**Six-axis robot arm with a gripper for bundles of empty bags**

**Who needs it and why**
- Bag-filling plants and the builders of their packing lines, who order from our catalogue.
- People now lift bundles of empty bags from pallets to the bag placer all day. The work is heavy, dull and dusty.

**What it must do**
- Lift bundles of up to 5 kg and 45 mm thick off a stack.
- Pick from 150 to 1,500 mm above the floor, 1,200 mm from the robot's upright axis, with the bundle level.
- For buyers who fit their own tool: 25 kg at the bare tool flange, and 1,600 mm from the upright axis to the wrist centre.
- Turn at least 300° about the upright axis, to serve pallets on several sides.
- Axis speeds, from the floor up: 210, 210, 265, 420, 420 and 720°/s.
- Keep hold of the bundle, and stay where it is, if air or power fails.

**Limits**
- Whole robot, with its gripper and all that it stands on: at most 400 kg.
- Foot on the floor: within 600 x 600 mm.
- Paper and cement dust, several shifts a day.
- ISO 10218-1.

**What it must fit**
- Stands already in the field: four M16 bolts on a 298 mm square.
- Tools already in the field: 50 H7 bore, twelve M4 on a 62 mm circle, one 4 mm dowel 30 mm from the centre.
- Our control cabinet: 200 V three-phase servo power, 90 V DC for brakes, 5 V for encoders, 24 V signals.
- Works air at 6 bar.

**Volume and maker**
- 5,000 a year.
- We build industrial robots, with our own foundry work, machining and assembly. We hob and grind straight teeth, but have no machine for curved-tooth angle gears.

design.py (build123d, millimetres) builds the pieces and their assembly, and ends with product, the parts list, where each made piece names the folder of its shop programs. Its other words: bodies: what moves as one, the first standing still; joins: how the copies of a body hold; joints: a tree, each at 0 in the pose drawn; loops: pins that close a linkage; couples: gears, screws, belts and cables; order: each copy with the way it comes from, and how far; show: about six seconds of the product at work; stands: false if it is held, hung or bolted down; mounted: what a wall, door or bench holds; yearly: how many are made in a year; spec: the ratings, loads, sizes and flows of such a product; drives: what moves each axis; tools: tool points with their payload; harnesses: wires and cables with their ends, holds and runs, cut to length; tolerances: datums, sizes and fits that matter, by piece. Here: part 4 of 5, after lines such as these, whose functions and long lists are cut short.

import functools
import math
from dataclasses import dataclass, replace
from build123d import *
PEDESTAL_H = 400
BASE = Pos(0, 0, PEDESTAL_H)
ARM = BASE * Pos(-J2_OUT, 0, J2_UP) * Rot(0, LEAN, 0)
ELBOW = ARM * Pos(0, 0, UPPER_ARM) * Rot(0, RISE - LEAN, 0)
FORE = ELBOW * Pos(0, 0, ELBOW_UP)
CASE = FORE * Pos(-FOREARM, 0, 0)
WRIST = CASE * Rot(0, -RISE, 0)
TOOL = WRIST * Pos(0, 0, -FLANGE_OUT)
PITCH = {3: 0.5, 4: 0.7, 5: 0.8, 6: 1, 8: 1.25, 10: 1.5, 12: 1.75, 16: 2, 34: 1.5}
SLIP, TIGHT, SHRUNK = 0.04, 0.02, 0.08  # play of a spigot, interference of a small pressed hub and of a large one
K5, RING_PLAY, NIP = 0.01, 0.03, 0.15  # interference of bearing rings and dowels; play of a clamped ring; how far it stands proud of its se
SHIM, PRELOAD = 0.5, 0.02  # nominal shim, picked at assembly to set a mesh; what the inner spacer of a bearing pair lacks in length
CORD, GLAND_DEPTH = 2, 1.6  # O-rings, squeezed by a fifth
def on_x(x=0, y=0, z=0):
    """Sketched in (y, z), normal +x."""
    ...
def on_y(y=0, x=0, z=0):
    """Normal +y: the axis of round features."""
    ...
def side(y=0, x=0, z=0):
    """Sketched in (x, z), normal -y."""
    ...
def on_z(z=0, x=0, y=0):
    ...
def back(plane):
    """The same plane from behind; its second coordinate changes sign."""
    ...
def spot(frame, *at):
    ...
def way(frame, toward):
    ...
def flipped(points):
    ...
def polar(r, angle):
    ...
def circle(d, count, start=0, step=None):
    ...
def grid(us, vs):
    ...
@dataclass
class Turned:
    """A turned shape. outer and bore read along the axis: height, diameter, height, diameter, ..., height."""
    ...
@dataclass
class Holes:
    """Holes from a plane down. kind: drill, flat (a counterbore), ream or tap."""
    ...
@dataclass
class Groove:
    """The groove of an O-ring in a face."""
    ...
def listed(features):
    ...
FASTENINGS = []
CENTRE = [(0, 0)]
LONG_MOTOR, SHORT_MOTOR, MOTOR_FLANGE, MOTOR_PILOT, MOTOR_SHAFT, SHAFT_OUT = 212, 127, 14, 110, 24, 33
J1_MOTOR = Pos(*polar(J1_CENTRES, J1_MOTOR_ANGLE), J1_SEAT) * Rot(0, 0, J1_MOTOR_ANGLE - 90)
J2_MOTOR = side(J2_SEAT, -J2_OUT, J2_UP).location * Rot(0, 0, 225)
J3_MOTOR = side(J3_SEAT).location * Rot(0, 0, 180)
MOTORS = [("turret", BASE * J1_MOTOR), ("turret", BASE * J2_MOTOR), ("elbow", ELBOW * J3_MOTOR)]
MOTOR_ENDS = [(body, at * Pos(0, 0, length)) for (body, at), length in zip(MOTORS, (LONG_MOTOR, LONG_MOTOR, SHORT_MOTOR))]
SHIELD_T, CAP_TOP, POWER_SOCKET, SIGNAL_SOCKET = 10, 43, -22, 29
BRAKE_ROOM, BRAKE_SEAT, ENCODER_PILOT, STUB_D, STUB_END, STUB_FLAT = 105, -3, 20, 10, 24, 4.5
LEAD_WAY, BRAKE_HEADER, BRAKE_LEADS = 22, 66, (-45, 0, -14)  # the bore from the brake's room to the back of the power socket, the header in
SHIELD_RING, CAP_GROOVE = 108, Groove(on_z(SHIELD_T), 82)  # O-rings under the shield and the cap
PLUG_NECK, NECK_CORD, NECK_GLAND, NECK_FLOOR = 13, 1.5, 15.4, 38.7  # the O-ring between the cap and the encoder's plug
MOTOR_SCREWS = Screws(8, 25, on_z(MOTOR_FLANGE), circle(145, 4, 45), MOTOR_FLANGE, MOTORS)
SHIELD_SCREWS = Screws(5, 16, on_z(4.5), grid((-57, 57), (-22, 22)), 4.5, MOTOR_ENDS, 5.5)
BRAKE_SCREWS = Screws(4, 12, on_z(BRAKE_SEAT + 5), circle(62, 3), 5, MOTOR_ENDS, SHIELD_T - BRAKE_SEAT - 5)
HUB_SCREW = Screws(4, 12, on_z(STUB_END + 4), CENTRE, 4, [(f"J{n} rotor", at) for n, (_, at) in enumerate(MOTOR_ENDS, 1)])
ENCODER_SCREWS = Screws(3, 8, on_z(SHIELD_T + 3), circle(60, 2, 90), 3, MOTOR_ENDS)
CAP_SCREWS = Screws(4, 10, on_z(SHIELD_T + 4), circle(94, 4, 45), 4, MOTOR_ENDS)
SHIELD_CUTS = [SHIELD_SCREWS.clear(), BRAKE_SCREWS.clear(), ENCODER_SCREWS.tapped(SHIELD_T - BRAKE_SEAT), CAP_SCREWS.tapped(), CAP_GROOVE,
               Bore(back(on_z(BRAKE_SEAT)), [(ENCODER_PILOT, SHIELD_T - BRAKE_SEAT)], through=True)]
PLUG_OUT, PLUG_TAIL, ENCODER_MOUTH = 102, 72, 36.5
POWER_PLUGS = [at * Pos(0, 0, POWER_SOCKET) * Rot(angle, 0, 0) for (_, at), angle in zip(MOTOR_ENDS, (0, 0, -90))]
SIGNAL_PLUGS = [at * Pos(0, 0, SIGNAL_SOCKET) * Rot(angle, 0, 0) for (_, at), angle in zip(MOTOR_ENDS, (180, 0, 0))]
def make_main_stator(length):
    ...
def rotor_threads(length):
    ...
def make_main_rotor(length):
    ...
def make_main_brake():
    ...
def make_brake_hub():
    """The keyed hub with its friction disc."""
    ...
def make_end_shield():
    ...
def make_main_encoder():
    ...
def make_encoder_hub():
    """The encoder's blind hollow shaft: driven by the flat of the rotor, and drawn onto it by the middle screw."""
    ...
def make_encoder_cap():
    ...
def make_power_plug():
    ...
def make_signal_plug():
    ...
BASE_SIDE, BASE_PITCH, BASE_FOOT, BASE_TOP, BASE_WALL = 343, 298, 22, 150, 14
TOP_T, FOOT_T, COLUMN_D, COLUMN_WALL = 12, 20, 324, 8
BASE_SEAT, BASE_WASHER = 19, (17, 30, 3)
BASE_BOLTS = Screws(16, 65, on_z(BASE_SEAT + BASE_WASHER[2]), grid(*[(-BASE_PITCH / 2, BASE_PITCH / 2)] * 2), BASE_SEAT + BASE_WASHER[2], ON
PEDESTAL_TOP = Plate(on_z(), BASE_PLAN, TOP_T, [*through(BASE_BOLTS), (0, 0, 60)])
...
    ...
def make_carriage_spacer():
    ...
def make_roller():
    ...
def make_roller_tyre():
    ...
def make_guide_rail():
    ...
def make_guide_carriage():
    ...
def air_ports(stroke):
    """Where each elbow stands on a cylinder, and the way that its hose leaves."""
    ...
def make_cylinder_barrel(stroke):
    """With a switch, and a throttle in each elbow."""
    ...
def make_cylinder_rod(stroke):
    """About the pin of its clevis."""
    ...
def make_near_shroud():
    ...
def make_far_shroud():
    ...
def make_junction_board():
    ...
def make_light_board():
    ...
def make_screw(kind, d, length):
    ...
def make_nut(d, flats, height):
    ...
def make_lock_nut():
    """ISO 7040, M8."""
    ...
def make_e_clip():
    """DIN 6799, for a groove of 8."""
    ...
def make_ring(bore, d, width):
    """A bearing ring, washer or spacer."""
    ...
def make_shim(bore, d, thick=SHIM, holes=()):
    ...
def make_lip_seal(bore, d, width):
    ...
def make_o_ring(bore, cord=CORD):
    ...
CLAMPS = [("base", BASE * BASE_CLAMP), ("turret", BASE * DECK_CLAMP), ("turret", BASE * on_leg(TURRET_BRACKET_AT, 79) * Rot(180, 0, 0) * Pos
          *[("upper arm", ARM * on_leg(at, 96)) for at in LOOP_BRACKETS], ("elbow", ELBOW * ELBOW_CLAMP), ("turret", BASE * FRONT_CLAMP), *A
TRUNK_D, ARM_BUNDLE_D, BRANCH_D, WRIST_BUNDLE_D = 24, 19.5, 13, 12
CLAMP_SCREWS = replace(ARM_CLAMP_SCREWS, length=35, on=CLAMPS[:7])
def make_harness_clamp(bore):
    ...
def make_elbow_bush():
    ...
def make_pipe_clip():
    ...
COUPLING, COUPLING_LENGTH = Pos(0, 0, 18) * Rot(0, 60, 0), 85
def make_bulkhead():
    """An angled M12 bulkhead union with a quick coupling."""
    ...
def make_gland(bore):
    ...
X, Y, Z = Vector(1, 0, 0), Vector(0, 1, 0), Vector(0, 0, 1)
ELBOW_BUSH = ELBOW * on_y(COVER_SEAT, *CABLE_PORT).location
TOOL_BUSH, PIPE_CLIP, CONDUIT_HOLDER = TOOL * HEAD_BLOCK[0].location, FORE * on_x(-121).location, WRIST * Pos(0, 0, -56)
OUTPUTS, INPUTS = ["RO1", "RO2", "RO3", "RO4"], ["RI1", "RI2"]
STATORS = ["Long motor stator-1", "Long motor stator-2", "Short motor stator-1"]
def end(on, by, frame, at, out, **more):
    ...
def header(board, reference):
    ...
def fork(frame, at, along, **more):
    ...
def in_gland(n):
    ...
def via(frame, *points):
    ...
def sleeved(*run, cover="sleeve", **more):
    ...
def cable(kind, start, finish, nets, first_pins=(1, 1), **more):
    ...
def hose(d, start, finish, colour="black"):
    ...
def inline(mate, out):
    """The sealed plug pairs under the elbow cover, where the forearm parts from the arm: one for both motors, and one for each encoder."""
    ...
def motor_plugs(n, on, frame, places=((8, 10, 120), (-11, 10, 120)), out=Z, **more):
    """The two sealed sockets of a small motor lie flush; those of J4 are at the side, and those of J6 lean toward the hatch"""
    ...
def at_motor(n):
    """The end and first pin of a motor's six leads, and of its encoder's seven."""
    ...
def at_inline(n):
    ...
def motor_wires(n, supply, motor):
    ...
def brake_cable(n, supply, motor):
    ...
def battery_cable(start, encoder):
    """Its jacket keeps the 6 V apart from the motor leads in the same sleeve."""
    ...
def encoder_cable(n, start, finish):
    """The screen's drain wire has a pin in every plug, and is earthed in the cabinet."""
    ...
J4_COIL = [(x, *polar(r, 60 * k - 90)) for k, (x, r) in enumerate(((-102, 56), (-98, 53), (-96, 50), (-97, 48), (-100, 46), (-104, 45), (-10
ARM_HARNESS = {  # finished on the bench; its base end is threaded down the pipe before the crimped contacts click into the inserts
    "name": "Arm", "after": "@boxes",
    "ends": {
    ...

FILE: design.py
WRIST_HARNESS = {  # its plugs pass the empty bore of J4; it is then clipped and taped to the through pipe, and goes in with it
    "name": "Wrist", "after": "@wrist",
    "ends": {**inline("Arm", Z), **motor_plugs(5, "Wrist motor encoder-2", CASE * J5_MOTOR, exit=way(CASE, -Z)), **motor_plugs(6, "Wrist motor encoder-3", CASE * J6_MOTOR, ((16, 4, 122), (-4, 4, 122)), (3 * Z - 2 * X).normalized())},
    "holds": {"bush1": fork(ELBOW_BUSH, (0, 0, 6), Z, by="Elbow bush-1"), "tie": fork(FORE, (-237, *CABLE_WAY), X, by="tape", on="Through pipe-1"),
              "coil": fork(PIPE_CLIP, (*CABLE_WAY, 0), X, by="Pipe clip-1"), "forearm": fork(FORE, (-310, 1, -36), X), "plugs": fork(ELBOW, (-138, -116, 214), 2 * X - Y)},
    "runs": [sleeved("drives", 85, "plugs"), sleeved("signal5", 59, "plugs"), sleeved("signal6", 48, "plugs"), sleeved("plugs", 95, *via(ELBOW, (-116, -128, 182)), "bush1"),
             sleeved("bush1", 670, *via(FORE, *J4_COIL), "coil", 150, *via(FORE, (-138, 26, -22), (-175, 17, -30), (-215, *CABLE_WAY)), "tie", 74, "forearm", cover="braid"),
             sleeved("forearm", 90, "motor5"), sleeved("forearm", 115, "encoder5"),
             sleeved("forearm", 228, *via(FORE, (-380, 50, -48), (-440, 76, -38)), "motor6"), sleeved("forearm", 255, *via(FORE, (-380, 60, -52), (-440, 88, -36), (-490, 96, -30)), "encoder6")],
    "wires": [wire for n in (5, 6) for wire in motor_wires(n, at_inline(n)[0], at_motor(n)[0])],
    "cables": [*(encoder_cable(n, at_inline(n)[1], at_motor(n)[1]) for n in (5, 6)), *(battery_cable((f"signal{n}", 6), at_motor(n)[1]) for n in (5, 6)),
               *(brake_cable(n, at_inline(n)[0], at_motor(n)[0]) for n in (5, 6))]}

BARRELS = ["Long cylinder barrel-1", "Cylinder barrel-1"]
TOOL_HARNESS = {
    "name": "Tool", "after": "@panel",
    "ends": {"junction": header("Junction", "J3"), "lights": header("Light", "J1"),
             **{f"valve{k}": end("Valve manifold-1", "fitting", ELBOW * VALVE_AT, (-30, 112, 39 + 16 * k), Y) for k in range(4)},
             **{f"port{2 * n + k}": end(BARRELS[n], "fitting", CYLINDERS[n], (x + 10 * out, 0, 20), out * X) for n in (0, 1) for k, (x, out) in enumerate(air_ports(STROKES[n]))}},
    "holds": {"gland": in_gland(1), "pipe": fork(FORE, (-90, 0, 0), X, by="Conduit sleeve-1"), "wrist": fork(CONDUIT_HOLDER, (0, 0, 6), Z, by="Conduit holder-1"),
              "bush": fork(TOOL_BUSH, (0, 0, 6), Z, by="Tool bush-1"), "frame": fork(TOOL, (0, 0, -122), Z)},
    "runs": [["junction", 92, "gland", 500, *via(ELBOW, (48, -132, 340), (-10, -75, 384), (-38, -5, 358), (-20, 15, 290), (-22, 4, 232)), "pipe"],
             *([f"valve{k}", 345, *via(FORE, (16, -12, 18 * k - 27), (42, 38, 16 * k - 24), (16, 82, 12 * k - 18), (-24, 58, 9 * k - 14), (-44, 10, 6 * k - 9)), "pipe"] for k in range(4)),
             # The bows of the hoses and of the cable follow the conduit's sleeve
             sleeved("pipe", 885, *via(FORE, (PIPE_FRONT, 0, 0), (-490, -10, 0), (-590, -16, 14), (-700, -12, 59), (-750, -8, 73), (-797, -4, 69), (-840, 0, 50), (-874, 0, 18)), "wrist", cover="conduit 29"),
             ["wrist", 146, "bush", 18, "frame", 210, *via(TOOL, (-6, 12, -162), (-28, -18, -200), (-45, -26, -240), (-52, -10, -268)), "lights"],
             ["frame", 170, *via(TOOL, (-20, 8, -175), (-70, 4, -203)), "port0"], ["frame", 135, "port1"],
             ["frame", 150, *via(TOOL, (-22, 6, -148), (-70, -8, -140)), "port2"], ["frame", 150, *via(TOOL, (-20, 16, -152), (-52, 12, -142), (-50, -16, -140)), "port3"]],
    "cables": [cable("4x0.34 grey robot cable", "junction", "lights", ["24VF", "0V", *INPUTS], d=GLAND_BORE), *(hose(4, f"valve{k}", f"port{k}") for k in range(4))]}


def brake_harness(n):
    """The coil's leads are plugged in while the shield is held off the motor, and lie half a turn round the magnet."""
    at = MOTOR_ENDS[n - 1][1]
    return {"name": f"Brake {n}", "after": f"Shield O-ring-{n}",
            "ends": {"socket": end(STATORS[n - 1], "JST XH 2", at, (BRAKE_HEADER, 0, POWER_SOCKET), -X, row=way(at, Z)),
                     "coil": end(f"Motor brake-{n}", "lead", at, BRAKE_LEADS, Y, row=way(at, Z), pitch=2)},
            "runs": [{"via": ["coil", 168, *via(at, *((*polar(BRAKE_ROOM / 2 - 1.8, angle), BRAKE_LEADS[2]) for angle in range(152, 0, -20))), "socket"], "dressed": True}],
            "wires": [[f"J{n}{net}", f"socket.{pin}", f"coil.{pin}", f"AWG24 {colour} PTFE", 0.3] for pin, (net, colour) in enumerate((("BK", "brown"), ("BKC", "blue")), 1)]}


HARNESSES = [
    ARM_HARNESS, WRIST_HARNESS, TOOL_HARNESS, *map(brake_harness, (1, 2, 3)),
    {"name": "Battery", "after": "Backup board-1", "ends": {"cells": end("Battery box-1", "lead", BASE * BATTERY_AT, (0, 0, 0), -Z), "board": header("Backup", "J1")},
     "runs": [["cells", 110, *via(BASE, (-40, 215, 140), (0, 208, 158)), "board"]],
     "wires": [["BAT", "cells.1", "board.1", "AWG24 red", 0.01], ["BAT0V", "cells.2", "board.2", "AWG24 black", 0.01]]},
    {"name": "Valves", "after": "@panel", "ends": {"junction": header("Junction", "J2"), "valves": end("Valve manifold-1", "lead", ELBOW * VALVE_AT, (-14, 112, 18), Y)}, "holds": {"gland": in_gland(3)},
     "runs": [["junction", 91, "gland", 375, *via(ELBOW, (94, -135, 35), (86, -90, 15), (82, -45, 60), (55, -18, 135), (15, -22, 168)), "valves"]],
     "cables": [cable("5x0.34 grey cable", "junction", "valves", [*OUTPUTS, "0V"], d=GLAND_BORE)]},
    {"name": "Valve air",
     "ends": {"union": end("Air union-2", "fitting", ELBOW * AIR_OUTLET * COUPLING, (0, 0, COUPLING_LENGTH), Z), "valves": end("Check valve-1", "fitting", ELBOW * VALVE_AT * CHECK_VALVE_AT.location, (0, 0, CHECK_VALVE_OUT), Z)},
     "runs": [["union", 620, *via(ELBOW, (-385, -44, 25), (-385, -56, 80), (-320, -85, 80), (-240, -130, 45), (-160, -160, 42), (-88, -146, 72), (-58, -114, 112)), "valves"]],
     "cables": [hose(8, "union", "valves", "grey")]},
    *({"name": f"Switch {n}", "after": "@panel", "ends": {"switch": end(BARRELS[n - 1], "lead", CYLINDERS[n - 1], (58, 17.5, 0), X), "board": header("Light", f"J{n + 1}")},
       "runs": [["switch", length, *via(TOOL, *points), "board"]], "cables": [cable("2x0.14 cable", "switch", "board", ["24VF", INPUTS[n - 1]], d=2.6)]}
      for n, length, points in ((1, 110, [(-45, 22, -236), (-16, 2, -258)]), (2, 165, [(-62, 24, -190), (-46, 26, -230), (-38, 2, -260)]))),
    {"name": "Earth", "ends": {"lug": end("Screw M6x10-1", "ring M6", BASE * EARTH_SCREWS.plane.location, (*EARTH_SCREWS.points[0], 0), X, row=way(BASE, -X)),
                               "cabinet": {"by": "open", "at": spot(BASE, -20, 470, 25 - PEDESTAL_H), "out": way(BASE, -Y)}},
     "runs": [["lug", 700, *via(BASE, (-116, 286, 22), (-114, 312, -31), (-100, 265, -110), (-40, 290, -340)), "cabinet"]], "wires": [["PE", "lug.1", "cabinet.1", "6 mm2 black flex"]]},
    *({"name": f"Controller {name}",  # ready-made, with glands on their hoods
       "ends": {"hood": end(("Power hood-1", "Cable hood-1")[n], "mould", BASE * BASE_SOCKETS[n], (0, 0, 88), Z), "cabinet": {"by": "open", "at": spot(BASE, x, 470, 30 - PEDESTAL_H), "out": way(BASE, -Y)}},
       "runs": [["hood", length, *via(BASE, *points), "cabinet"]], "cables": [{"kind": f"black {name} cable", "d": d, "from": "hood", "to": "cabinet"}]}
      for n, (name, d, length, x, points) in enumerate((("power", 20, 735, 20, [(26, 392, 18), (22, 340, -50), (20, 235, -140), (20, 290, -335)]),
                                                        ("signal", 12, 830, 55, [(40, 440, 54), (48, 390, -60), (55, 260, -150), (55, 300, -330)]))))]

# ---------------------------------------------------------------- assembly
J1_CARRIER_THREADS, J1_INPUT_THREADS, J1_DOG_THREAD = [J1_CARRIER_SCREWS.tapped()], [CENTRE_SCREWS.tapped()], Holes(on_x(137.5, 0, 205), grid((-9, 9), (0,)), 10, 18, "tap")
J2_CARRIER_THREADS, J3_OUTPUT_THREADS = [J2_CARRIER_SCREWS.tapped()], [J3_OUTPUT_SCREWS.tapped()]
J1_GROOVES = [Groove(back(on_z(145)), 86), Groove(on_z(TURRET_LOW), 215), Groove(back(on_z(BASE_TOP, *GREASE_AT)), 10)]
J2_GROOVES = [Groove(back(J2_AXIS.offset(CHEEK_OUT)), 96), Groove(on_y(ARM_IN), 188)]
J3_GROOVES = [Groove(J3_AXIS.offset(J3_FACE), 56), Groove(side(58), 134)]
BOARD_SCREWS = (BACKUP_SCREWS, JUNCTION_SCREWS, LIGHT_SCREWS)
SHAFT_BEARINGS = [SHAFT_AT * Pos(0, 0, -6), SHAFT_REAR * Pos(0, 0, -45.5)]
BACK_NUTS = [at * Pos(0, 0, -6 - plate.thick) for at, plate in ((BASE * AIR_INLET, PANEL), (ELBOW * AIR_OUTLET, BAY_COVER), *((ELBOW * at, ELBOW_PANEL) for at in BLANK_SOCKETS))]
CROSS_BEARINGS = [WRIST * on_y(y).location for y in (CROSS_FRONT, CROSS_REAR - CROSS_W)]
SHORT_DOWELS = FLANGE_DOWEL.places(TOOL) + J4_PLATE_DOWELS.places(ELBOW) + CARRIER_DOWELS.places(CASE) + LID_DOWELS.places(CASE)


def places(screws, use=0):
    return [screws.on[use][1] * screws.plane.location * Pos(u, v) for u, v in screws.points]

def fitted(name):
    """Every screw of one size, in its place."""
    return [at * make_screw(s.kind, s.d, s.length) for s, use in FASTENINGS if s.name == name for at in places(s, use)]


if __name__ == "__main__":
    long_stator, long_rotor, brake, shield, encoder, cap = make_main_stator(LONG_MOTOR), make_main_rotor(LONG_MOTOR), make_main_brake(), make_end_shield(), make_main_encoder(), make_encoder_cap()
    small_stator, small_rotor, small_brake, small_encoder = make_small_stator(), make_small_rotor(), make_small_brake(), make_small_encoder()
    power_plug, signal_plug, valve = make_power_plug(), make_signal_plug(), make_valve()
    pinion, wheel, loop_bracket, frame_plate, pivot = make_small_pinion(), make_small_wheel(), make_loop_bracket(), make_frame_plate(), make_pivot_shaft()
    assembly = Compound(children=[
        Pos(0, 0, 0) * make_pedestal_foot(),  # Pedestal foot-1
        Pos(0, 0, FOOT_T) * make_pedestal_column(),  # Pedestal column-1
        Pos(0, 0, FOOT_T + COLUMN_H) * make_pedestal_top(),  # Pedestal top-1
        BASE * make_base(),  # Base-1
        *[BASE * Pos(x, y, -TOP_T - 14.8) * make_nut(16, 24, 14.8) for x, y in BASE_BOLTS.points],  # Nut M16
        *[BASE * Pos(x, y, BASE_SEAT) * make_shim(*BASE_WASHER) for x, y in BASE_BOLTS.points],  # Washer M16
        BASE * BASE_STRAP_AT * make_base_strap(),  # Base strap-1
        BASE * make_connector_panel(),  # Connector panel-1
        BASE * make_panel_gasket(),  # Panel gasket-1
        BASE * BASE_SOCKETS[0] * make_base_socket(0),  # Power socket-1
        BASE * BASE_SOCKETS[0] * make_cable_hood(0),  # Power hood-1
        BASE * BASE_SOCKETS[1] * make_base_socket(1),  # Base socket-1
        BASE * BASE_SOCKETS[1] * make_cable_hood(1),  # Cable hood-1
        BASE * BATTERY_AT * make_battery_box(),  # Battery box-1
        *[BASE * BATTERY_AT * Pos(x, y, 4.5) * make_round(Turned((0, 33.2, 60, 9, 61.5))) for x, y in CELLS],  # Cell
        BASE * BATTERY_AT * make_battery_lid(),  # Battery lid-1
        BASE * BACKUP_AT * make_backup_board(),  # Backup board-1
        *[at * Pos(0, 0, -BOARD_T - BOARD_GAP) * make_ring(3.2, 6, BOARD_GAP) for s in BOARD_SCREWS for at in places(s)],  # Board spacer
        BASE * make_round(J1_CARRIER, J1_CARRIER_THREADS, J1_GROOVES[::2], J1_GREASE_WAY),  # J1 reducer carrier-1
        BASE * J1_GROOVES[0].seat * make_o_ring(J1_GROOVES[0].bore),  # O-ring 86x2-1
        BASE * J1_GROOVES[2].seat * make_o_ring(J1_GROOVES[2].bore),  # O-ring 10x2-1
        BASE * make_round(J1_CASE, J1_CASE_SCREWS.clear(), J1_DOG_THREAD, J1_GROOVES[1]),  # J1 reducer case-1
        BASE * J1_GROOVES[1].seat * make_o_ring(J1_GROOVES[1].bore),  # O-ring 215x2-1
        CENTRE_AT * make_round(J1_INPUT, J1_INPUT_THREADS),  # J1 reducer input-1
        CENTRE_AT * make_centre_gear(),  # Centre gear-1
        BASE * Pos(0, 0, GEAR_ROOF) * make_round(CENTRE_INNER),  # Centre bearing inner-1
        BASE * Pos(0, 0, GEAR_ROOF) * make_round(CENTRE_OUTER),  # Centre bearing outer-1
        BASE * back(on_z(286)).location * make_lip_seal(PIPE_D, 90, 7),  # Pipe seal-1
        BASE * make_cable_pipe(),  # Cable pipe-1
        BASE * Pos(0, 0, PIPE_TOP) * make_pipe_boot(),  # Pipe boot-1
        BASE * Pos(0, 0, PIPE_TOP - 8.5) * make_shim(72.3, 73.5, 7),  # Boot clamp-1
        BASE * make_turret(),  # Turret-1
        BASE * EYE_AT.location * make_lifting_eye(),  # Lifting eye-1
        BASE * TURRET_BRACKET_AT * make_turret_bracket(),  # Turret bracket-1
        *[at * long_stator for _, at in MOTORS[:2]],  # Long motor stator
        *[at * long_rotor for _, at in MOTORS[:2]],  # Long motor rotor
        ELBOW * J3_MOTOR * make_main_stator(SHORT_MOTOR),  # Short motor stator-1
        ELBOW * J3_MOTOR * make_main_rotor(SHORT_MOTOR),  # Short motor rotor-1
        *[at * brake for _, at in MOTOR_ENDS],  # Motor brake
        *[at * make_brake_hub() for _, at in MOTOR_ENDS],  # Brake hub
        *[at * shield for _, at in MOTOR_ENDS],  # End shield
        *[at * Groove(on_z(), SHIELD_RING).seat * make_o_ring(SHIELD_RING) for _, at in MOTOR_ENDS],  # Shield O-ring
        *[at * back(on_z(5)).location * make_lip_seal(STUB_D, ENCODER_PILOT, 5) for _, at in MOTOR_ENDS],  # Encoder seal
        *[at * CAP_GROOVE.seat * make_o_ring(CAP_GROOVE.bore) for _, at in MOTOR_ENDS],  # Cap O-ring
        *[at * on_x(NECK_FLOOR + NECK_CORD / 2).location * make_o_ring(PLUG_NECK, NECK_CORD) for at in SIGNAL_PLUGS],  # Plug O-ring
        *[at * encoder for _, at in MOTOR_ENDS],  # Encoder
        *[at * make_encoder_hub() for _, at in MOTOR_ENDS],  # Encoder hub
        *[at * cap for _, at in MOTOR_ENDS],  # Encoder cap
        *[at * power_plug for at in POWER_PLUGS],  # Power plug
        *[at * signal_plug for at in SIGNAL_PLUGS],  # Encoder plug
        *[at * Pos(0, 0, -5.8) * make_o_ring(106) for _, at in MOTORS],  # Motor O-ring
        BASE * J1_MOTOR * make_j1_pinion(),  # J1 pinion-1
        BASE * J1_MOTOR * Pos(0, 0, -SHAFT_OUT - 3.5) * make_ring(6.6, 30, 3),  # End washer-1
        BASE * make_j2_motor_plate(),  # J2 motor plate-1
        BASE * make_round(J2_CARRIER, J2_CARRIER_THREADS, J2_GROOVES[0]),  # J2 reducer carrier-1
        BASE * J2_GROOVES[0].seat * make_o_ring(J2_GROOVES[0].bore),  # O-ring 96x2-1
        ARM * make_round(J2_CASE, J2_CASE_SCREWS.clear(), J2_GROOVES[1]),  # J2 reducer case-1
        ARM * J2_GROOVES[1].seat * make_o_ring(J2_GROOVES[1].bore),  # O-ring 188x2-1
        BASE * J2_MOTOR * make_input_gear(J2_INPUT_END),  # J2 reducer input-1
        ARM * make_upper_arm(),  # Upper arm-1
        ARM * make_arm_cover(),  # Arm cover-1
        *[ARM * ARM_CROWN.location * Pos(u, v) * make_edge_trim() for u, v in flipped(WINDOW_PLACES)],  # Edge trim
        *[at * make_stop_pin() for at in (ARM * BUFFER_AT.location, ELBOW * J3_BUFFER_AT.location)],  # Stop pin
        ARM * BUFFER_AT.location * make_buffer(BUFFER_DS[0]),  # J2 buffer-1
        *[ARM * at * loop_bracket for at in LOOP_BRACKETS],  # Loop bracket
        ARM * make_round(J3_OUTPUT, J3_OUTPUT_THREADS, J3_GROOVES[0]),  # J3 reducer output-1
        ARM * J3_GROOVES[0].seat * make_o_ring(J3_GROOVES[0].bore),  # O-ring 56x2-1
        *[at * Pos(0, 0, -J3_WASHER[2]) * make_shim(*J3_WASHER) for at in places(J3_OUTPUT_SCREWS)],  # Washer M10
        ELBOW * make_round(J3_CASE, J3_CASE_SCREWS.clear(), J3_GROOVES[1]),  # J3 reducer case-1
        ELBOW * J3_GROOVES[1].seat * make_o_ring(J3_GROOVES[1].bore),  # O-ring 134x2-1
        ELBOW * J3_MOTOR * make_input_gear(J3_INPUT_END),  # J3 reducer input-1
        ELBOW * make_elbow_housing(),  # Elbow housing-1
        ELBOW * J3_BUFFER_AT.location * make_buffer(BUFFER_DS[1]),  # J3 buffer-1
        ELBOW * make_elbow_cover(),  # Elbow cover-1
        ELBOW * make_elbow_panel(),  # Elbow panel-1
        ELBOW * SPARE_SOCKET * make_round(Turned((-14, 16, 0, 34, 4, 28, 30))),  # Spare socket-1
        ELBOW * SPARE_SOCKET * make_round(Turned((20, 33, 33, 38, 37), edge=1), Holes(back(on_z(20)), CENTRE, 27.8, 10, "flat"), Holes(on_z(37), CENTRE, 28, 1, "flat")),  # Dust cap-1
        ELBOW * SPARE_SOCKET * Pos(0, 0, -8 - ELBOW_PANEL.thick) * make_nut(16, 24, 8),  # Socket nut-1
        *[ELBOW * at * make_round(Turned((-10, 12, 0, 17, 4))) for at in BLANK_SOCKETS],  # Blanking plug
        ELBOW * make_elbow_strap(),  # Elbow strap-1
        ELBOW * BAY_COVER_AT * make_bay_cover(),  # Bay cover-1
        *[at * make_bulkhead() for at in (BASE * AIR_INLET, ELBOW * AIR_OUTLET)],  # Air union
        *[at * make_harness_clamp(TRUNK_D) for _, at in CLAMPS[:2]],  # Trunk clamp
        *[at * make_harness_clamp(ARM_BUNDLE_D) for _, at in CLAMPS[2:6] + CLAMPS[7:]],  # Arm clamp
        BASE * FRONT_CLAMP * make_harness_clamp(BRANCH_D),  # Branch clamp-1
        ELBOW_BUSH * make_elbow_bush(),  # Elbow bush-1
        PIPE_CLIP * make_pipe_clip(),  # Pipe clip-1
        TOOL_BUSH * make_ring(12.5, 38.6, 12),  # Tool bush-1
        CONDUIT_HOLDER * make_ring(CONDUIT_D, WRIST_BORE + 0.6, 12),  # Conduit holder-1
        *[at * small_stator for _, at in SMALL_MOTORS],  # Wrist motor stator
        *[at * small_rotor for at in SMALL_ROTORS],  # Wrist motor rotor
        *[at * small_brake for _, at in SMALL_MOTORS],  # Wrist motor brake
        *[at * small_encoder for _, at in SMALL_MOTORS],  # Wrist motor encoder
        *[at * Pos(0, 0, -3.8) * make_o_ring(46) for _, at in SMALL_MOTORS],  # Wrist motor O-ring
        *[at * pinion for at in (*SMALL_ROTORS, SHAFT_AT)],  # Small pinion
        *[at * wheel for at in (*PINIONS[1:], SHAFT_REAR)],  # Small wheel
        PINIONS[0] * make_j4_wheel(),  # J4 wheel-1
        PINIONS[0] * make_hypoid_pinion(SHORT_SPACER, *HYPOID_CONES[0]),  # J4 hypoid pinion-1
        PINIONS[1] * make_hypoid_pinion(LONG_SPACER, *HYPOID_CONES[1]),  # J5 hypoid pinion-1
        PINIONS[2] * make_hypoid_pinion(LONG_SPACER, *HYPOID_CONES[2]),  # J6 hypoid pinion-1
        *[at * make_ring(PINION_D, 21.4, PINION_W) for at in PINION_BEARINGS],  # Pinion bearing inner
        *[at * make_ring(21.5, PINION_SEAT, PINION_W) for at in PINION_BEARINGS],  # Pinion bearing outer
        *[at * Pos(0, 0, -SHIM) * make_shim(PINION_WAY, PINION_SEAT) for at in PINION_BEARINGS[::2]],  # Pinion shim
        PINION_BEARINGS[0] * Pos(0, 0, PINION_W) * make_short_inner_spacer(),  # Short inner spacer-1
        PINION_BEARINGS[0] * Pos(0, 0, PINION_W) * make_short_outer_spacer(),  # Short outer spacer-1
        *[at * Pos(0, 0, PINION_W) * make_long_inner_spacer() for at in PINION_BEARINGS[2::2]],  # Long inner spacer
        *[at * Pos(0, 0, PINION_W) * make_long_outer_spacer() for at in PINION_BEARINGS[2::2]],  # Long outer spacer
        *[at * make_round(LOCK_RING, Holes(on_z(-30), circle(28.5, 4), 2, 3, "flat")) for at in PINIONS],  # Lock ring
        *[at * Pos(0, 0, -16) * make_nut(8, 13, 4) for at in PINIONS],  # Nut M8
        ELBOW * make_j4_motor_plate(),  # J4 motor plate-1
        ELBOW * make_round(J4_OUTER, J4_RING_SCREWS.clear(start=14)),  # J4 bearing outer-1
        FORE * make_round(J4_INNER, J4_GEAR_SCREWS.clear(start=38)),  # J4 bearing inner-1
        ELBOW * make_seal_ring(),  # Seal ring-1
        FORE * on_x(-280).location * make_lip_seal(SEAL_TRACK, SEAL_SEAT, 7),  # J4 front seal-1
        FORE * make_round(Turned((-282, SEAL_TRACK + 0.5, -270), (-282, SEAL_TRACK - 0.1, -270), on_x(), 0)),  # Seal sleeve-1
        FORE * on_x(J4_SHOULDER).location * make_j4_shim(),  # J4 shim-1
        FORE * make_round(J4_RING_GEAR, J4_GEAR_SCREWS.clear(38), SLEEVE_SCREWS.tapped()),  # J4 ring gear-1
        FORE * make_cable_sleeve(),  # Cable sleeve-1
        FORE * back(on_x(-129)).location * make_lip_seal(140, 156, 7),  # J4 rear seal-1
        FORE * make_through_pipe(),  # Through pipe-1
        *[FORE * at * make_ring(PIPE_RING_BORE, THROUGH_BORE + 0.2, PIPE_RING_W) for at in PIPE_RINGS],  # Pipe ring
        FORE * make_round(CONDUIT_SLEEVE),  # Conduit sleeve-1
        ELBOW * make_chamber_cover(),  # Chamber cover-1
        FORE * on_x(ELBOW_REAR + 1).location * make_lip_seal(55, 70, 8),  # Chamber seal-1
        ELBOW * BOX_BRACKET_AT * make_box_bracket(),  # Box bracket-1
        ELBOW * BOX_AT * make_junction_box(),  # Junction box-1
        ELBOW * BOX_AT * make_junction_lid(),  # Junction lid-1
        ELBOW * JUNCTION_AT * make_junction_board(),  # Junction board-1
        *[ELBOW * BOX_AT * at.location * make_gland(GLAND_BORE) for at in GLANDS[::2]],  # Gland
        ELBOW * BOX_AT * GLANDS[1].location * make_gland(IO_CABLE_D),  # Small gland-1
        ELBOW * VALVE_AT * make_valve_manifold(),  # Valve manifold-1
        ELBOW * VALVE_AT * CHECK_VALVE_AT.location * make_check_valve(),  # Check valve-1
        *[ELBOW * VALVE_AT * Pos(x, 0, 0) * valve for x in VALVE_SLICES],  # Valve
        *[ELBOW * VALVE_AT * side(0, *at).location * make_round(Turned((0, 7, 1.5), edge=0.3)) for at in VALVE_BUTTONS],  # Valve button
        FORE * make_forearm(),  # Forearm-1
        FORE * make_hatch_cover(),  # Hatch cover-1
        FORE * on_x(BULKHEAD).location * make_ring(46, 66, 5),  # Pipe gasket-1
        CASE * make_wrist_motor_plate(),  # Wrist motor plate-1
        CASE * make_shaft_carrier(),  # Shaft carrier-1
        CASE * make_carrier_lid(),  # Carrier lid-1
        SHAFT_AT * make_drive_shaft(),  # Drive shaft-1
        SHAFT_AT * make_key(KEY_SEATS[0]),  # Key 2x8-1
        *[at * Pos(0, 0, -SHAFT_LENGTH) * make_key(KEY_SEATS[1]) for at in (SHAFT_REAR, *PINIONS)],  # Key 3x16
        *[at * make_ring(10, 13.8, 6) for at in SHAFT_BEARINGS],  # Shaft bearing inner
        *[at * make_ring(13.9, 22, 6) for at in SHAFT_BEARINGS],  # Shaft bearing outer
        CASE * make_wrist_case(),  # Wrist case-1
        *[at * make_round(Turned((0, 5 + K5, 24))) for at in WRIST_DOWELS.places(CASE) + NECK_DOWELS.places(TOOL)],  # Dowel 5x24
        CASE * on_y(CASE_IN).location * make_lip_seal(116, 130, 5.5),  # J5 seal-1
        CASE * on_y(J5_SHOULDER).location * make_ring(122.2, J5_BEARING, J5_BEARING_W),  # J5 bearing outer-1
        CASE * on_y(J5_SHOULDER).location * make_ring(110, 122, J5_BEARING_W),  # J5 bearing inner-1
        CASE * make_clamp_ring(),  # Clamp ring-1
        CASE * make_wrist_cover(),  # Wrist cover-1
        WRIST * make_j5_hub(),  # J5 hub-1
        WRIST * J5_GROOVE.seat * make_o_ring(J5_GROOVE.bore),  # O-ring 72x2-1
        WRIST * on_y(J5_CLAMPED).location * make_j5_shim(),  # J5 shim-1
        WRIST * make_j5_ring_gear(),  # J5 ring gear-1
        *[at * make_ring(CROSS_D, 26.2, CROSS_W) for at in CROSS_BEARINGS],  # Cross bearing inner
        *[at * make_ring(26.3, CROSS_SEAT, CROSS_W) for at in CROSS_BEARINGS],  # Cross bearing outer
        WRIST * on_y(CROSS_MIDDLE).location * make_shim(CROSS_D + 0.1, 24, CROSS_GAP - PRELOAD),  # Cross spacer-1
        *[WRIST * on_y(y).location * make_shim(CROSS_D + 0.1, 24) for y in (CROSS_FRONT - SHIM, CROSS_REAR)],  # Cross shim
        WRIST * make_bevel_pinion(),  # Bevel pinion-1
        WRIST * make_j6_hypoid_wheel(),  # J6 hypoid wheel-1
        *[at * make_nut(12, 18, 6) for at in (WRIST * on_y(CROSS_NUT).location, *BACK_NUTS)],  # Nut M12
        WRIST * make_tilting_housing(),  # Tilting housing-1
        WRIST * make_bevel_wheel(),  # Bevel wheel-1
        WRIST * make_key(BEVEL_KEY),  # Key 4x14-1
        WRIST * Pos(0, 0, FLANGE_NUT) * make_round(Turned((0, 68, 5), (0, FLANGE_THREAD[0], 5), edge=0.3), Holes(on_z(5), circle(63.5, 4), 2.5, 3, "flat")),  # Flange nut-1
        WRIST * Pos(0, 0, J6_SHOULDER) * make_ring(60, 74, J6_BEARING_W),  # J6 bearing inner-1
        WRIST * Pos(0, 0, J6_SHOULDER) * make_ring(74.2, J6_BEARING, J6_BEARING_W),  # J6 bearing outer-1
        WRIST * back(on_z(J6_TOP)).location * make_lip_seal(55, 63, 5),  # J6 top seal-1
        WRIST * Pos(0, 0, J6_LOW) * make_lip_seal(70, 85, 8),  # J6 flange seal-1
        WRIST * make_j6_cap(),  # J6 cap-1
        WRIST * make_tool_flange(),  # Tool flange-1
        *[at * make_round(Turned((0, 4 + K5, 10))) for at in SHORT_DOWELS],  # Dowel 4x10
        TOOL * make_tool_adapter(),  # Tool adapter-1
        TOOL * make_tool_head(),  # Tool head-1
        TOOL * KNOB_AT.location * make_round(Turned((-15, 8, -2, 17, 22, 32, 42), edge=1.5)),  # Clamping knob-1
        *[TOOL * Pos(0, y, 0) * frame_plate for y in (-FRAME_IN, FRAME_IN + FRAME_T)],  # Frame plate
        *[TOOL * on_y(0, *at).location * pivot for at in PIVOTS[2:]],  # Pivot shaft
        *[TOOL * on_y(0, *at).location * make_foot_shaft() for at in CYLINDER_FEET],  # Foot shaft

        TOOL * on_y(ARM_NEAR, *ROLLER_PIVOT).location * make_ring(PIVOT_D, BUSH_D + 2 * TIGHT, BUSH_W),  # Pivot bush-1
        *[TOOL * way(0, *CYLINDER_FEET[0]).location * make_foot_bush() for way in (on_y, side)],  # Foot bush
        TOOL * on_y(0, *CYLINDER_FEET[1]).location * make_long_foot_bush(),  # Long foot bush-1
        TOOL * side(0, *CYLINDER_FEET[1]).location * make_short_foot_bush(),  # Short foot bush-1
        TOOL * on_y(0, *ROLLER_PIVOT).location * make_long_bush(),  # Long bush-1
        TOOL * side(0, *ROLLER_PIVOT).location * make_short_bush(),  # Short bush-1
        CYLINDERS[0] * make_cylinder_barrel(STROKES[0]),  # Long cylinder barrel-1
        EYES[0] * make_cylinder_rod(STROKES[0]),  # Long cylinder rod-1
        CYLINDERS[1] * make_cylinder_barrel(STROKES[1]),  # Cylinder barrel-1
        EYES[1] * make_cylinder_rod(STROKES[1]),  # Cylinder rod-1
        *[at * side(10).location * make_round(CLEVIS_PIN) for at in CLEVIS_PINS],  # Clevis pin
        *[at * side(-10.2).location * make_e_clip() for at in CLEVIS_PINS],  # E-clip
        FINGER * make_guide_rail(),  # Guide rail-1
        FINGER * make_guide_carriage(),  # Guide carriage-1
        FINGER * make_carriage_spacer(),  # Carriage spacer-1
        FINGER * make_finger_lever(),  # Finger lever-1
        FINGER * make_near_finger_cheek(),  # Near finger cheek-1
        FINGER * make_far_finger_cheek(),  # Far finger cheek-1
        FINGER * make_finger_pad(),  # Finger pad-1
        FINGER * on_y(0, *TIP_AT).location * make_tip_roller(),  # Tip roller-1
        FINGER * on_y(-20, *TIP_AT).location * make_round(Turned((0, 6 + K5, 40))),  # Dowel 6x40-1
        TOOL * make_roller_arm(),  # Roller arm-1
        ROLLER_AXIS * make_roller(),  # Roller-1
        ROLLER_AXIS * make_roller_tyre(),  # Roller tyre-1
        ROLLER_AXIS * Pos(0, 0, -CLUTCH_W / 2) * make_ring(CLUTCH_BORE + 0.06, CLUTCH_D, CLUTCH_W),  # Roller clutch-1
        ROLLER_AXIS * Pos(0, 0, ARM_FAR) * make_ring(8.1, CLUTCH_BORE, -2 * ARM_FAR),  # Roller sleeve-1
        ROLLER_AXIS * Pos(0, 0, -ARM_FAR) * make_shim(8.4, 16, 1.6),  # Axle washer-1
        TOOL * side(ARM_NEAR, *ROLLER_AT).location * make_lock_nut(),  # Axle nut-1
        TOOL * LIGHT_AT * make_light_board(),  # Light board-1
        *[at * Pos(0, 0, -SHROUD_HALF - 1) * make_shroud_spacer() for s in SHROUD_SCREWS for at in places(s)],  # Shroud spacer
        TOOL * make_nose_strip(),  # Nose strip-1
        TOOL * make_tail_strip(),  # Tail strip-1
        *[TOOL * hole.plane.location * make_round(CLINCH_NUT) for hole in listed(CLINCH_HOLES)],  # Clinch nut
        TOOL * make_near_shroud(),  # Near shroud-1
        TOOL * make_far_shroud(),  # Far shroud-1
        *[at * Pos(0, 0, -1) * make_ring(6.2, 13, 1) for s in SHROUD_SCREWS for at in places(s)],  # Shroud washer
        *[places(s)[0] * Pos(0, 0, -1) * make_ring(3.2, 7, 1) for s in listed(SEAM_SCREWS)],  # Seam washer
        *fitted("Button screw M3x6"),  # Button screw M3x6
        *fitted("Button screw M4x6"),  # Button screw M4x6
        *fitted("Button screw M4x8"),  # Button screw M4x8
        *fitted("Button screw M4x12"),  # Button screw M4x12
        *fitted("Button screw M5x10"),  # Button screw M5x10
        *fitted("Button screw M6x40"),  # Button screw M6x40
        *fitted("Plug M6x6"),  # Plug M6x6
        *fitted("Plug M8x8"),  # Plug M8x8
        *fitted("Plug M12x12"),  # Plug M12x12
        *fitted("Plug M16x16"),  # Plug M16x16
        *fitted("Screw M3x8"),  # Screw M3x8
        *fitted("Screw M3x14"),  # Screw M3x14
        *fitted("Screw M3x16"),  # Screw M3x16
        *fitted("Screw M3x35"),  # Screw M3x35
        *fitted("Screw M4x8"),  # Screw M4x8
        *fitted("Screw M4x10"),  # Screw M4x10
        *fitted("Screw M4x12"),  # Screw M4x12
        *fitted("Screw M4x16"),  # Screw M4x16
        *fitted("Screw M4x55"),  # Screw M4x55
        *fitted("Screw M5x12"),  # Screw M5x12
        *fitted("Screw M5x16"),  # Screw M5x16
        *fitted("Screw M5x20"),  # Screw M5x20
        *fitted("Screw M5x25"),  # Screw M5x25
        *fitted("Screw M5x35"),  # Screw M5x35
        *fitted("Screw M5x70"),  # Screw M5x70
        *fitted("Screw M6x10"),  # Screw M6x10
        *fitted("Screw M6x12"),  # Screw M6x12
        *fitted("Screw M6x14"),  # Screw M6x14
        *fitted("Screw M6x16"),  # Screw M6x16
        *fitted("Screw M6x20"),  # Screw M6x20
        *fitted("Screw M6x25"),  # Screw M6x25
        *fitted("Screw M6x35"),  # Screw M6x35
        *fitted("Screw M6x40"),  # Screw M6x40
        *fitted("Screw M6x45"),  # Screw M6x45
        *fitted("Screw M6x50"),  # Screw M6x50
        *fitted("Screw M6x60"),  # Screw M6x60
        *fitted("Screw M6x80"),  # Screw M6x80
        *fitted("Screw M8x10"),  # Screw M8x10
        *fitted("Screw M8x25"),  # Screw M8x25
        *fitted("Screw M8x35"),  # Screw M8x35
        *fitted("Screw M8x40"),  # Screw M8x40
        *fitted("Screw M8x50"),  # Screw M8x50
        *fitted("Screw M10x45"),  # Screw M10x45
        *fitted("Screw M12x45"),  # Screw M12x45
        *fitted("Screw M12x55"),  # Screw M12x55
        *fitted("Screw M16x65"),  # Screw M16x65
    ])


# ---------------------------------------------------------------- product
def names(screws, use=0):
    """The copies of one use of a screw pattern."""
    before = sum(len(s.points) for s, _ in FASTENINGS[:FASTENINGS.index((screws, use))] if s.name == screws.name)
    return [f"{screws.name}-{before + k + 1}" for k in range(len(screws.points))]


def each(piece, *numbers):
    return [f"{piece}-{n}" for n in numbers]


def first(*pieces):
    return [f"{piece}-1" for piece in pieces]


def made(material, finish, *pieces):
    return {piece: {"folder": piece.lower().replace(" ", "_"), "material": material, "finish": finish} for piece in pieces}


def bought(what, finish="steel", grams=None, material=None, threads=(), **more):
    facts = {"bought": what, "finish": finish, "grams": grams, "material": material, "threads": list(threads), **more}
    return {key: value for key, value in facts.items() if value}


def female(*patterns):
    return [{"male": False, "d": h.d, "pitch": PITCH[h.d], "from": spot(h.plane.location, u, v, 0), "to": spot(h.plane.location, u, v, -h.depth)} for h in patterns for u, v in h.points]


def thread(d, pitch, start, end, male=True):
    return [{"male": male, "d": d, "pitch": pitch, "from": start, "to": end}]


def seal(size):
    return bought(f"radial lip seal {size}, NBR", "black rubber", material="rubber NBR")


YELLOW, BLACK, CHARCOAL, RED, WHITE = "#e6d016 paint", "#17171b paint", "#303038 paint", "#d01c34 paint", "#e4e8f2 plastic"
J1_REDUCER, J2_REDUCER, J3_REDUCER = "hollow cycloidal reducer RV-120C, 36.75:1, with a flange made to order", "cycloidal reducer RV-125N, 145.6:1", "cycloidal reducer RV-42N, 126:1"
LONG_SERVO, SHORT_SERVO = (f"AC servo motor 200 V {rating}, with pins 5 and 6 of its socket led to a keyed header inside, for a brake" for rating in ("2.5 kW, 12 Nm, 6000 rpm", "1.2 kW, 6 Nm, 10 A, 6000 rpm"))
BRAKE, ENCODER = "spring-applied brake 16 Nm, 90 V 25 W, with two leads", "absolute encoder 5 V, serial, battery-backed, with blind hollow shaft"
WRIST_SERVO = "AC servo motor 200 V 0.5 kW, 1.2 Nm, 6500 rpm, IP67, with 90 V brake and absolute encoder"

BEVEL_TEETH, RV_RATIOS = (30, 42, 2), (36.75, 145.6, 126)  # pinion, wheel, module
HYPOID_RATIOS, BEVEL_RATIO = [wheel / starts for starts, wheel, _ in HYPOID_TEETH], BEVEL_TEETH[1] / BEVEL_TEETH[0]
J4_SET, J5_SET, J6_SET = ("hypoid reducer set, {} and {} teeth, module {}, offset {}, lapped pair".format(*teeth, abs(offset)) for teeth, offset in zip(HYPOID_TEETH, (J4_OFFSET, J5_OFFSET, J6_OFFSET)))
BEVEL_SET = "spiral bevel reducer set, {} and {} teeth, module {}, spiral 35 degrees, lapped pair".format(*BEVEL_TEETH)
LONG_CYLINDER, CYLINDER = (f"air cylinder ISO 6432 25 x {stroke} with clevis, throttles and switch, 6 bar" for stroke in STROKES)
GUIDE, CLUTCH = "profile rail guide HGW15, rail 200 long", "one-way roller clutch with bearings HFL1226, backstop brake 12 Nm, with hardened inner ring"
J4_ROLLERS, J5_ROLLERS, J6_ROLLERS = "crossed roller bearing 88 x 150 x 22 with mounting holes, made to order", "crossed roller bearing RB11012", "crossed roller bearing RB6013"
VALVES, ENCLOSURE, HOLDER = "valve terminal, four bistable 5/2 valves with two coils each, 24 V 1 W", "junction box IP66 152 x 142 x 92", "battery holder for four D cells, 6 V, IP65 with its flange gasket"
POWER_INSERT = "modular insert 250 V, 12 poles of 40 A for J1 to J3 and 24 poles of 10 A for the wrist and the brakes"


def stator_threads(length):
    return female(SHIELD_SCREWS.moved(Pos(0, 0, length)).tapped()) + thread(28, 1.5, (70, 0, length + POWER_SOCKET), (82, 0, length + POWER_SOCKET))


PIECES = {
    **made("mild steel S235", BLACK, "Pedestal foot", "Pedestal column", "Connector panel", "Turret bracket", "Loop bracket", "Elbow strap", "Elbow panel"),
    **made("mild steel S235", "#4a5060 paint", "Pedestal top"),
    **made("mild steel S235", "zinc steel", "Base strap", "Box bracket"),
    **made("cast iron", CHARCOAL, "Base"),
    **made("cast iron", YELLOW, "Turret"),
    **made("aluminium A356", YELLOW, "Upper arm", "Elbow housing", "Forearm"),
    **made("aluminium A356", BLACK, "Wrist case", "Tilting housing", "J6 cap"),
    **made("aluminium A356", RED, "End shield"),
    **made("aluminium A356", "aluminium", "Shaft carrier"),
    **made("aluminium 5052-H32", BLACK, "Arm cover", "Bay cover"),
    **made("aluminium 5052-H32", YELLOW, "Hatch cover"),
    **made("aluminium 5052-H32", "aluminium", "Nose strip", "Tail strip"),
    **made("case-hardening steel 16MnCr5", "steel", "Centre gear", "J1 pinion", "Small pinion", "Small wheel", "J4 wheel"),
    **made("steel C45", "steel", "Cable pipe", "Drive shaft", "Short inner spacer", "Short outer spacer", "Long inner spacer", "Long outer spacer"),
    **made("steel C45", "blackened steel", "J2 motor plate", "Tool flange"),
    **made("steel C45", "nickel", "J5 hub"),
    **made("alloy steel 42CrMo4", "blackened steel", "Stop pin"),
    **made("aluminium 6061-T6", BLACK, "Seal ring", "Wrist motor plate", "Wrist cover", "Clamp ring", "J4 motor plate"),
    **made("aluminium 6061-T6", YELLOW, "Chamber cover"),
    **made("aluminium 6061-T6", "aluminium", "Cable sleeve", "Through pipe", "Carrier lid", "Tool adapter", "Tool head", "Frame plate", "Shroud spacer",
           "Finger lever", "Near finger cheek", "Far finger cheek", "Carriage spacer", "Roller arm", "Roller"),
    **made("stainless steel 303", "stainless steel", "Pivot shaft", "Foot shaft"),
    **made("acetal (POM)", "black plastic", "Long bush", "Short bush", "Foot bush", "Long foot bush", "Short foot bush", "Tip roller"),
    **made("PBT-GF30", "#d01c34 plastic", "Encoder cap"),
    **made("ABS", "#17171b plastic", "Elbow cover"),
    **made("ABS", WHITE, "Near shroud", "Far shroud"),
    **made("rubber NBR", WHITE, "Finger pad", "Roller tyre"),
    **made("rubber NBR", "black rubber", "Panel gasket"),
    **made("FR4", "green plastic", "Backup board", "Junction board", "Light board"),
    **made("stainless steel 304", "stainless steel", "J4 shim", "J5 shim"),
    **{s.name: bought(f"{ {'Screw': 'ISO4762', 'Button screw': 'ISO7380', 'Plug': 'ISO4026'}[s.kind]} M{s.d}x{s.length}", "blackened steel" if s.kind == "Screw" else "zinc steel") for s, _ in FASTENINGS},
    **{f"Dowel {size}": bought(f"ISO2338 {size}") for size in ("4x10", "5x24", "6x40")},
    **{f"Key {size}": bought(f"parallel key DIN 6885 A {size}", material="steel C45") for size in ("2x8", "3x16", "4x14")},
    **{f"{piece} {ring}": bought(what, grams=grams) for ring in ("inner", "outer") for piece, what, grams in (
        ("Pinion bearing", "angular-contact ball bearing 7002 B, 15 x 32 x 9", 16), ("Cross bearing", "angular-contact ball bearing 7203 B, 17 x 40 x 12", 32),
        ("Shaft bearing", "BEARING 6900", None), ("Centre bearing", "ball bearing 6816, 80 x 100 x 10", 75),
        ("J4 bearing", J4_ROLLERS, 850), ("J5 bearing", J5_ROLLERS, 200), ("J6 bearing", J6_ROLLERS, 150))},
    "Nut M16": bought("ISO4032 M16", "blackened steel"), "Washer M16": bought("ISO7089 M16", "blackened steel"),
    "Washer M10": bought("ISO7089 M10", "blackened steel"),  # 300 HV
    "Nut M12": bought("ISO4035 M12"), "Nut M8": bought("ISO4035 M8"), "Axle nut": bought("ISO7040 M8"), "Socket nut": bought("ISO4035 M16"),
    "Power socket": bought(f"heavy-duty bulkhead socket 16B, IP65, {POWER_INSERT}", "#505258 paint", 290, "aluminium A380", female(HOOD_SCREWS[0].tapped())),
    "Power hood": bought(f"heavy-duty hood plug 16B, {POWER_INSERT}", "#505258 paint", 390, "aluminium A380"),
    "Base socket": bought("heavy-duty bulkhead socket 10B, IP65, 42 poles, 10 A 250 V", "#505258 paint", 220, "aluminium A380", female(HOOD_SCREWS[1].tapped())),
    "Cable hood": bought("heavy-duty hood plug 10B, 42 poles, 10 A 250 V", "#505258 paint", 300, "aluminium A380"),
    "Battery box": bought(HOLDER, "black plastic", 110, "ABS", female(BATTERY_LID_SCREW.tapped())), "Battery lid": bought(HOLDER, "black plastic", 20, "ABS"),
    "Cell": bought("alkaline cell LR20, 1.5 V", "steel", 140),
    "Board spacer": bought("spacer sleeve 3.2 x 6 x 8", "white plastic", material="PA6"),
    "J1 reducer carrier": bought(J1_REDUCER, "steel", 9000, threads=female(*J1_CARRIER_THREADS)), "J1 reducer case": bought(J1_REDUCER, BLACK, 10500, threads=female(J1_DOG_THREAD)),
    "J1 reducer input": bought(J1_REDUCER, "steel", 2400, threads=female(*J1_INPUT_THREADS)),
    "J2 reducer carrier": bought(J2_REDUCER, "steel", 5000, threads=female(*J2_CARRIER_THREADS)), "J2 reducer case": bought(J2_REDUCER, BLACK, 8000), "J2 reducer input": bought(J2_REDUCER, "steel", 850),
    "J3 reducer output": bought(J3_REDUCER, "steel", 4400, threads=female(*J3_OUTPUT_THREADS)), "J3 reducer case": bought(J3_REDUCER, BLACK, 2200), "J3 reducer input": bought(J3_REDUCER, "steel", 520),
    "Long motor stator": bought(LONG_SERVO, BLACK, 10500, threads=stator_threads(LONG_MOTOR)), "Long motor rotor": bought(LONG_SERVO, "steel", 4300, threads=female(*rotor_threads(LONG_MOTOR))),
    "Short motor stator": bought(SHORT_SERVO, BLACK, 5700, threads=stator_threads(SHORT_MOTOR)), "Short motor rotor": bought(SHORT_SERVO, "steel", 2200, threads=female(*rotor_threads(SHORT_MOTOR))),
    "Motor brake": bought(BRAKE, "steel", 1300, threads=female(BRAKE_SCREWS.tapped())), "Brake hub": bought(BRAKE, "steel", 200),
    "Encoder hub": bought(ENCODER, "steel", 18),
    "Encoder": bought(ENCODER, "black plastic", 135, threads=thread(12, 1, (ENCODER_MOUTH, 0, SIGNAL_SOCKET), (28, 0, SIGNAL_SOCKET), False)),
    "Power plug": bought("angled motor plug, 6 poles, 30 A, 45 A for seconds", "blackened steel", 160, threads=thread(28, 1.5, (70, 0, 0), (82, 0, 0), False)),
    "Encoder plug": bought("angled encoder plug M12, 8 poles", "black plastic", 30, threads=thread(12, 1, (ENCODER_MOUTH, 0, 0), (29, 0, 0))),
    **{f"O-ring {g.bore}x2": bought(f"ORING {g.bore}x2", "black rubber", material="rubber NBR") for g in [*J1_GROOVES, *J2_GROOVES, *J3_GROOVES, J5_GROOVE]},
    "Motor O-ring": bought("ORING 106x2", "black rubber", material="rubber NBR"), "Wrist motor O-ring": bought("ORING 46x2", "black rubber", material="rubber NBR"),
    **{f"{piece} O-ring": bought(f"ORING {bore}x{cord}", "black rubber", material="rubber NBR")
       for piece, bore, cord in (("Shield", SHIELD_RING, CORD), ("Cap", CAP_GROOVE.bore, CORD), ("Plug", PLUG_NECK, NECK_CORD))},
    "Wrist motor stator": bought(WRIST_SERVO, BLACK, 950), "Wrist motor rotor": bought(WRIST_SERVO, "steel", 350),
    "Wrist motor brake": bought(WRIST_SERVO, BLACK, 450), "Wrist motor encoder": bought(WRIST_SERVO, BLACK, 80),
    **{f"{piece} washer": bought(f"rubber washer {size} x 1", "#c8ccd8 plastic", material="rubber NBR") for piece, size in (("Shroud", "6.2 x 13"), ("Seam", "3.2 x 7"))},
    "End washer": bought("shaft end washer 6.6 x 30 x 3", material="steel C45"),
    "Flange nut": bought("thin bearing lock nut M58x1", material="steel C45", threads=thread(*FLANGE_THREAD[:2], (0, 0, 0), (0, 0, 5), False)),

    "Lock ring": bought("bearing lock screw M34x1.5", material="steel C45", threads=thread(LOCK_THREAD, PITCH[LOCK_THREAD], (0, 0, -30), (0, 0, -34.5))),
    **{piece: bought(f"shim rings {size}", material="spring steel") for piece, size in (("Pinion shim", "26 x 32"), ("Cross shim", "DIN 988 17 x 24"), ("Cross spacer", "DIN 988 17 x 24, stacked to the preload"))},
    **{f"J{n} hypoid pinion": bought(what, grams=grams, threads=thread(8, 1.25, (0, 0, -10), (0, 0, -16.5))) for n, what, grams in ((4, J4_SET, 95), (5, J5_SET, 255), (6, J6_SET, 240))},
    "J4 ring gear": bought(J4_SET, grams=2350, threads=female(SLEEVE_SCREWS.tapped())), "J5 ring gear": bought(J5_SET, grams=780), "J6 hypoid wheel": bought(J6_SET, grams=255),
    "Bevel pinion": bought(BEVEL_SET, grams=255, threads=thread(12, 1.75, (0, CROSS_NUT + 8, 0), (0, CROSS_NUT - 1, 0))), "Bevel wheel": bought(BEVEL_SET, grams=330),
    "Pipe seal": seal("70 x 90 x 7"), "J4 front seal": seal(f"{SEAL_TRACK} x {SEAL_SEAT} x 7, made to order"), "J4 rear seal": seal("140 x 156 x 7, made to order"), "Chamber seal": seal("55 x 70 x 8"),
    "J5 seal": seal("116 x 130 x 5.5, made to order"), "J6 top seal": seal("55 x 63 x 5"), "J6 flange seal": seal("70 x 85 x 8"), "Encoder seal": seal("10 x 20 x 5"),
    "Seal sleeve": bought("thin stainless wear sleeve for a 110 shaft", "stainless steel", 10),
    "Pipe gasket": bought("self-adhesive EPDM foam ring 46 x 66 x 5", "black rubber", material="foam"),
    "Pipe boot": bought(f"rubber diaphragm cable boot {PIPE_D} to {BOOT_NECK}, wrap-round", "black rubber", material="rubber NBR"),
    "Boot clamp": bought("stainless band clamp 73 x 7", "stainless steel", material="stainless steel 304"),
    "Clinch nut": bought("self-clinching nut M3", "zinc steel", material="steel C45", threads=thread(3, PITCH[3], (0, 0, -0.1), (0, 0, -2 * STRIP_T), False)),
    "Edge trim": bought(f"rubber edge trim for a wall of {ARM_WALL}, cut to length", "black rubber", material="rubber EPDM"),
    "Lifting eye": bought("lifting eye bolt JIS B 1168 M10", "zinc steel", 60, threads=thread(10, 1.5, (0, 0, 0), (0, 0, -17))),
    **{f"J{n} buffer": bought(f"urethane buffer ring {d} x {STOP_D} x {BUFFER_W}, 95 Shore A", "black plastic", material="TPU") for n, d in enumerate(BUFFER_DS, 2)},
    **{f"{piece} clamp": bought(f"split cable clamp DIN 3015, group 3, bored {bore} mm", "#202024 plastic", 35, "PP") for piece, bore in (("Trunk", TRUNK_D), ("Arm", ARM_BUNDLE_D), ("Branch", BRANCH_D))},
    **{f"{piece} bush": bought(f"slit cable bush {size}", "black rubber", material="rubber NBR") for piece, size in (("Elbow", f"42 x 20 x 12, bored {WRIST_BUNDLE_D}"), ("Tool", "12.5 x 38 x 12"))},
    "Pipe ring": bought(f"plastic stop ring {PIPE_RING_BORE} x {THROUGH_BORE} x {PIPE_RING_W}", "black plastic", material="PA6"), "Conduit sleeve": bought("conduit end sleeve NW29", "black plastic", material="PA6"),
    "Pipe clip": bought(f"pipe clip 55 with a cable eye of {WRIST_BUNDLE_D}", "black plastic", material="PA6"), "Conduit holder": bought("conduit end bush NW29, 39 x 50 x 12", "black rubber", material="rubber NBR"),
    "Spare socket": bought("circular panel socket for a second tool", "blackened steel", 60, threads=thread(16, 2, (0, 0, 0), (0, 0, -14))),
    "Dust cap": bought("dust cap for a 28 socket", "#e02038 plastic", 8, "LDPE"),
    "Blanking plug": bought("blanking plug M12", "brass", 10, threads=thread(12, 1.75, (0, 0, 0), (0, 0, -10))),
    "Air union": bought("bulkhead union for 6 mm hose, with a coupling for 8 mm", "nickel", 30, threads=thread(12, 1.75, (0, 0, 0), (0, 0, -14))),
    "Junction box": bought(ENCLOSURE, "#c4ccdc plastic", 420, "PC", female(*BOX_THREADS) + [t for g in GLANDS for t in thread(16, 1.5, g.origin, g.offset(-5).origin, False)]),
    "Junction lid": bought(ENCLOSURE, "#c4ccdc plastic", 130, "PC"), **dict.fromkeys(("Gland", "Small gland"), bought("GLAND M16", "#a8b0c4 plastic")),
    "Valve manifold": bought(VALVES, "aluminium", 900, threads=female(VALVE_SCREWS.moved(VALVE_AT.inverse()).tapped(), INLET_THREAD)), "Valve": bought(VALVES, "black plastic", 130),
    "Valve button": bought(VALVES, "white plastic", material="acetal (POM)"),
    "Check valve": bought("push-in non-return valve for 8 mm hose, with a vent button, 10 bar", "nickel", 25, threads=thread(10, 1.5, (0, 0, 0), (0, 0, -7))),
    "Clamping knob": bought("knurled knob 32 with M8 stud", "black plastic", 30, threads=thread(8, 1.25, (0, 0, -2), (0, 0, -15))),
    "Cylinder barrel": bought(CYLINDER, "aluminium", 225), "Cylinder rod": bought(CYLINDER, "steel", 175),
    "Long cylinder barrel": bought(LONG_CYLINDER, "aluminium", 250), "Long cylinder rod": bought(LONG_CYLINDER, "steel", 205),
    "Guide rail": bought(GUIDE, grams=290), "Guide carriage": bought(GUIDE, grams=170, threads=female(CARRIAGE_THREADS)),
    "Clevis pin": bought(CYLINDER, "zinc steel", 16), "E-clip": bought("DIN6799 8", "blackened steel"),
    "Pivot bush": bought("sintered bronze bush 10 x 16 x 25", "bronze", 21), "Axle washer": bought("ISO7089 M8"),
    "Roller clutch": bought(CLUTCH, grams=18), "Roller sleeve": bought(CLUTCH, grams=13),
}


def motor_end(n):
    return [f"{piece}-{n}" for piece in ("Motor brake", "End shield", "Encoder", "Encoder cap", "Power plug", "Encoder plug", "Motor O-ring", "Shield O-ring", "Cap O-ring", "Plug O-ring", "Encoder seal")]


def wrist_motor(n):
    return [f"Wrist motor {piece}-{n}" for piece in ("stator", "brake", "encoder")]


def spacer_copy(n, ring):
    return f"Long {ring} spacer-{n - 1}" if n > 1 else f"Short {ring} spacer-1"


def stack(n, ring):
    return [f"Pinion bearing {ring}-{2 * n - 1}", spacer_copy(n, ring), f"Pinion bearing {ring}-{2 * n}"]


def wrist_drive(n):
    return [*wrist_motor(n), f"Wrist motor O-ring-{n}", *stack(n, "outer"), f"Pinion shim-{n}", f"Lock ring-{n}"]


WHEELS = ["J4 wheel-1", "Small wheel-1", "Small wheel-2"]
J3_WASHERS = each("Washer M10", *range(1, len(J3_OUTPUT_SCREWS.points) + 1))
BODIES = {
    "base": first("Pedestal foot", "Base"),
    "turret": [*first("Turret", "J1 reducer case", "Centre bearing outer", "Pipe seal", "Lifting eye", "Turret bracket", "J2 motor plate", "J2 reducer carrier", "O-ring 215x2", "O-ring 96x2"),
               *each("Long motor stator", 1, 2), *motor_end(1), *motor_end(2)],
    "upper arm": [*first("Upper arm", "Arm cover", "J2 reducer case", "J2 buffer", "J3 reducer output", "O-ring 188x2", "O-ring 56x2"), *each("Loop bracket", 1, 2), *each("Edge trim", 1, 2), "Stop pin-1", *J3_WASHERS],
    "elbow": [*first("Elbow housing", "J3 reducer case", "O-ring 134x2", "Short motor stator", "Elbow cover", "Elbow panel", "Spare socket", "Dust cap", "Elbow strap", "Bay cover", "J4 motor plate",
                     "J4 bearing outer", "Seal ring", "J4 front seal", "J4 rear seal", "Chamber cover", "Chamber seal", "Box bracket", "Junction box", "Junction lid", "Junction board", "Valve manifold"),
              *motor_end(3), *wrist_drive(1), "Air union-2", "Socket nut-1", "Elbow bush-1", *each("Dowel 4x10", 2, 3), "J3 buffer-1", "Stop pin-2", "Check valve-1",
              *each("Blanking plug", 1, 2), *each("Nut M12", 3, 4, 5), *each("Board spacer", 5, 6, 7, 8), *GLAND_COPIES, *each("Valve", 1, 2, 3, 4), *each("Valve button", 1, 2, 3, 4, 5)],
    "forearm": [*first("Forearm", "Hatch cover", "Pipe gasket", "Seal sleeve", "J4 bearing inner", "J4 shim", "J4 ring gear", "Cable sleeve", "Through pipe", "Pipe clip", "Wrist motor plate", "Shaft carrier", "Carrier lid", "Wrist case", "J5 seal", "J5 bearing outer",
                       "Clamp ring", "Wrist cover"), *wrist_drive(2), *wrist_drive(3), *each("Shaft bearing outer", 1, 2), *each("Pipe ring", 1, 2), *each("Dowel 5x24", 1, 2), *each("Dowel 4x10", 4, 5, 6, 7)],
    "wrist": [*first("Tilting housing", "J5 hub", "O-ring 72x2", "J5 bearing inner", "J5 shim", "J5 ring gear", "J6 bearing outer", "J6 top seal", "J6 flange seal", "J6 cap"), *each("Cross bearing outer", 1, 2)],
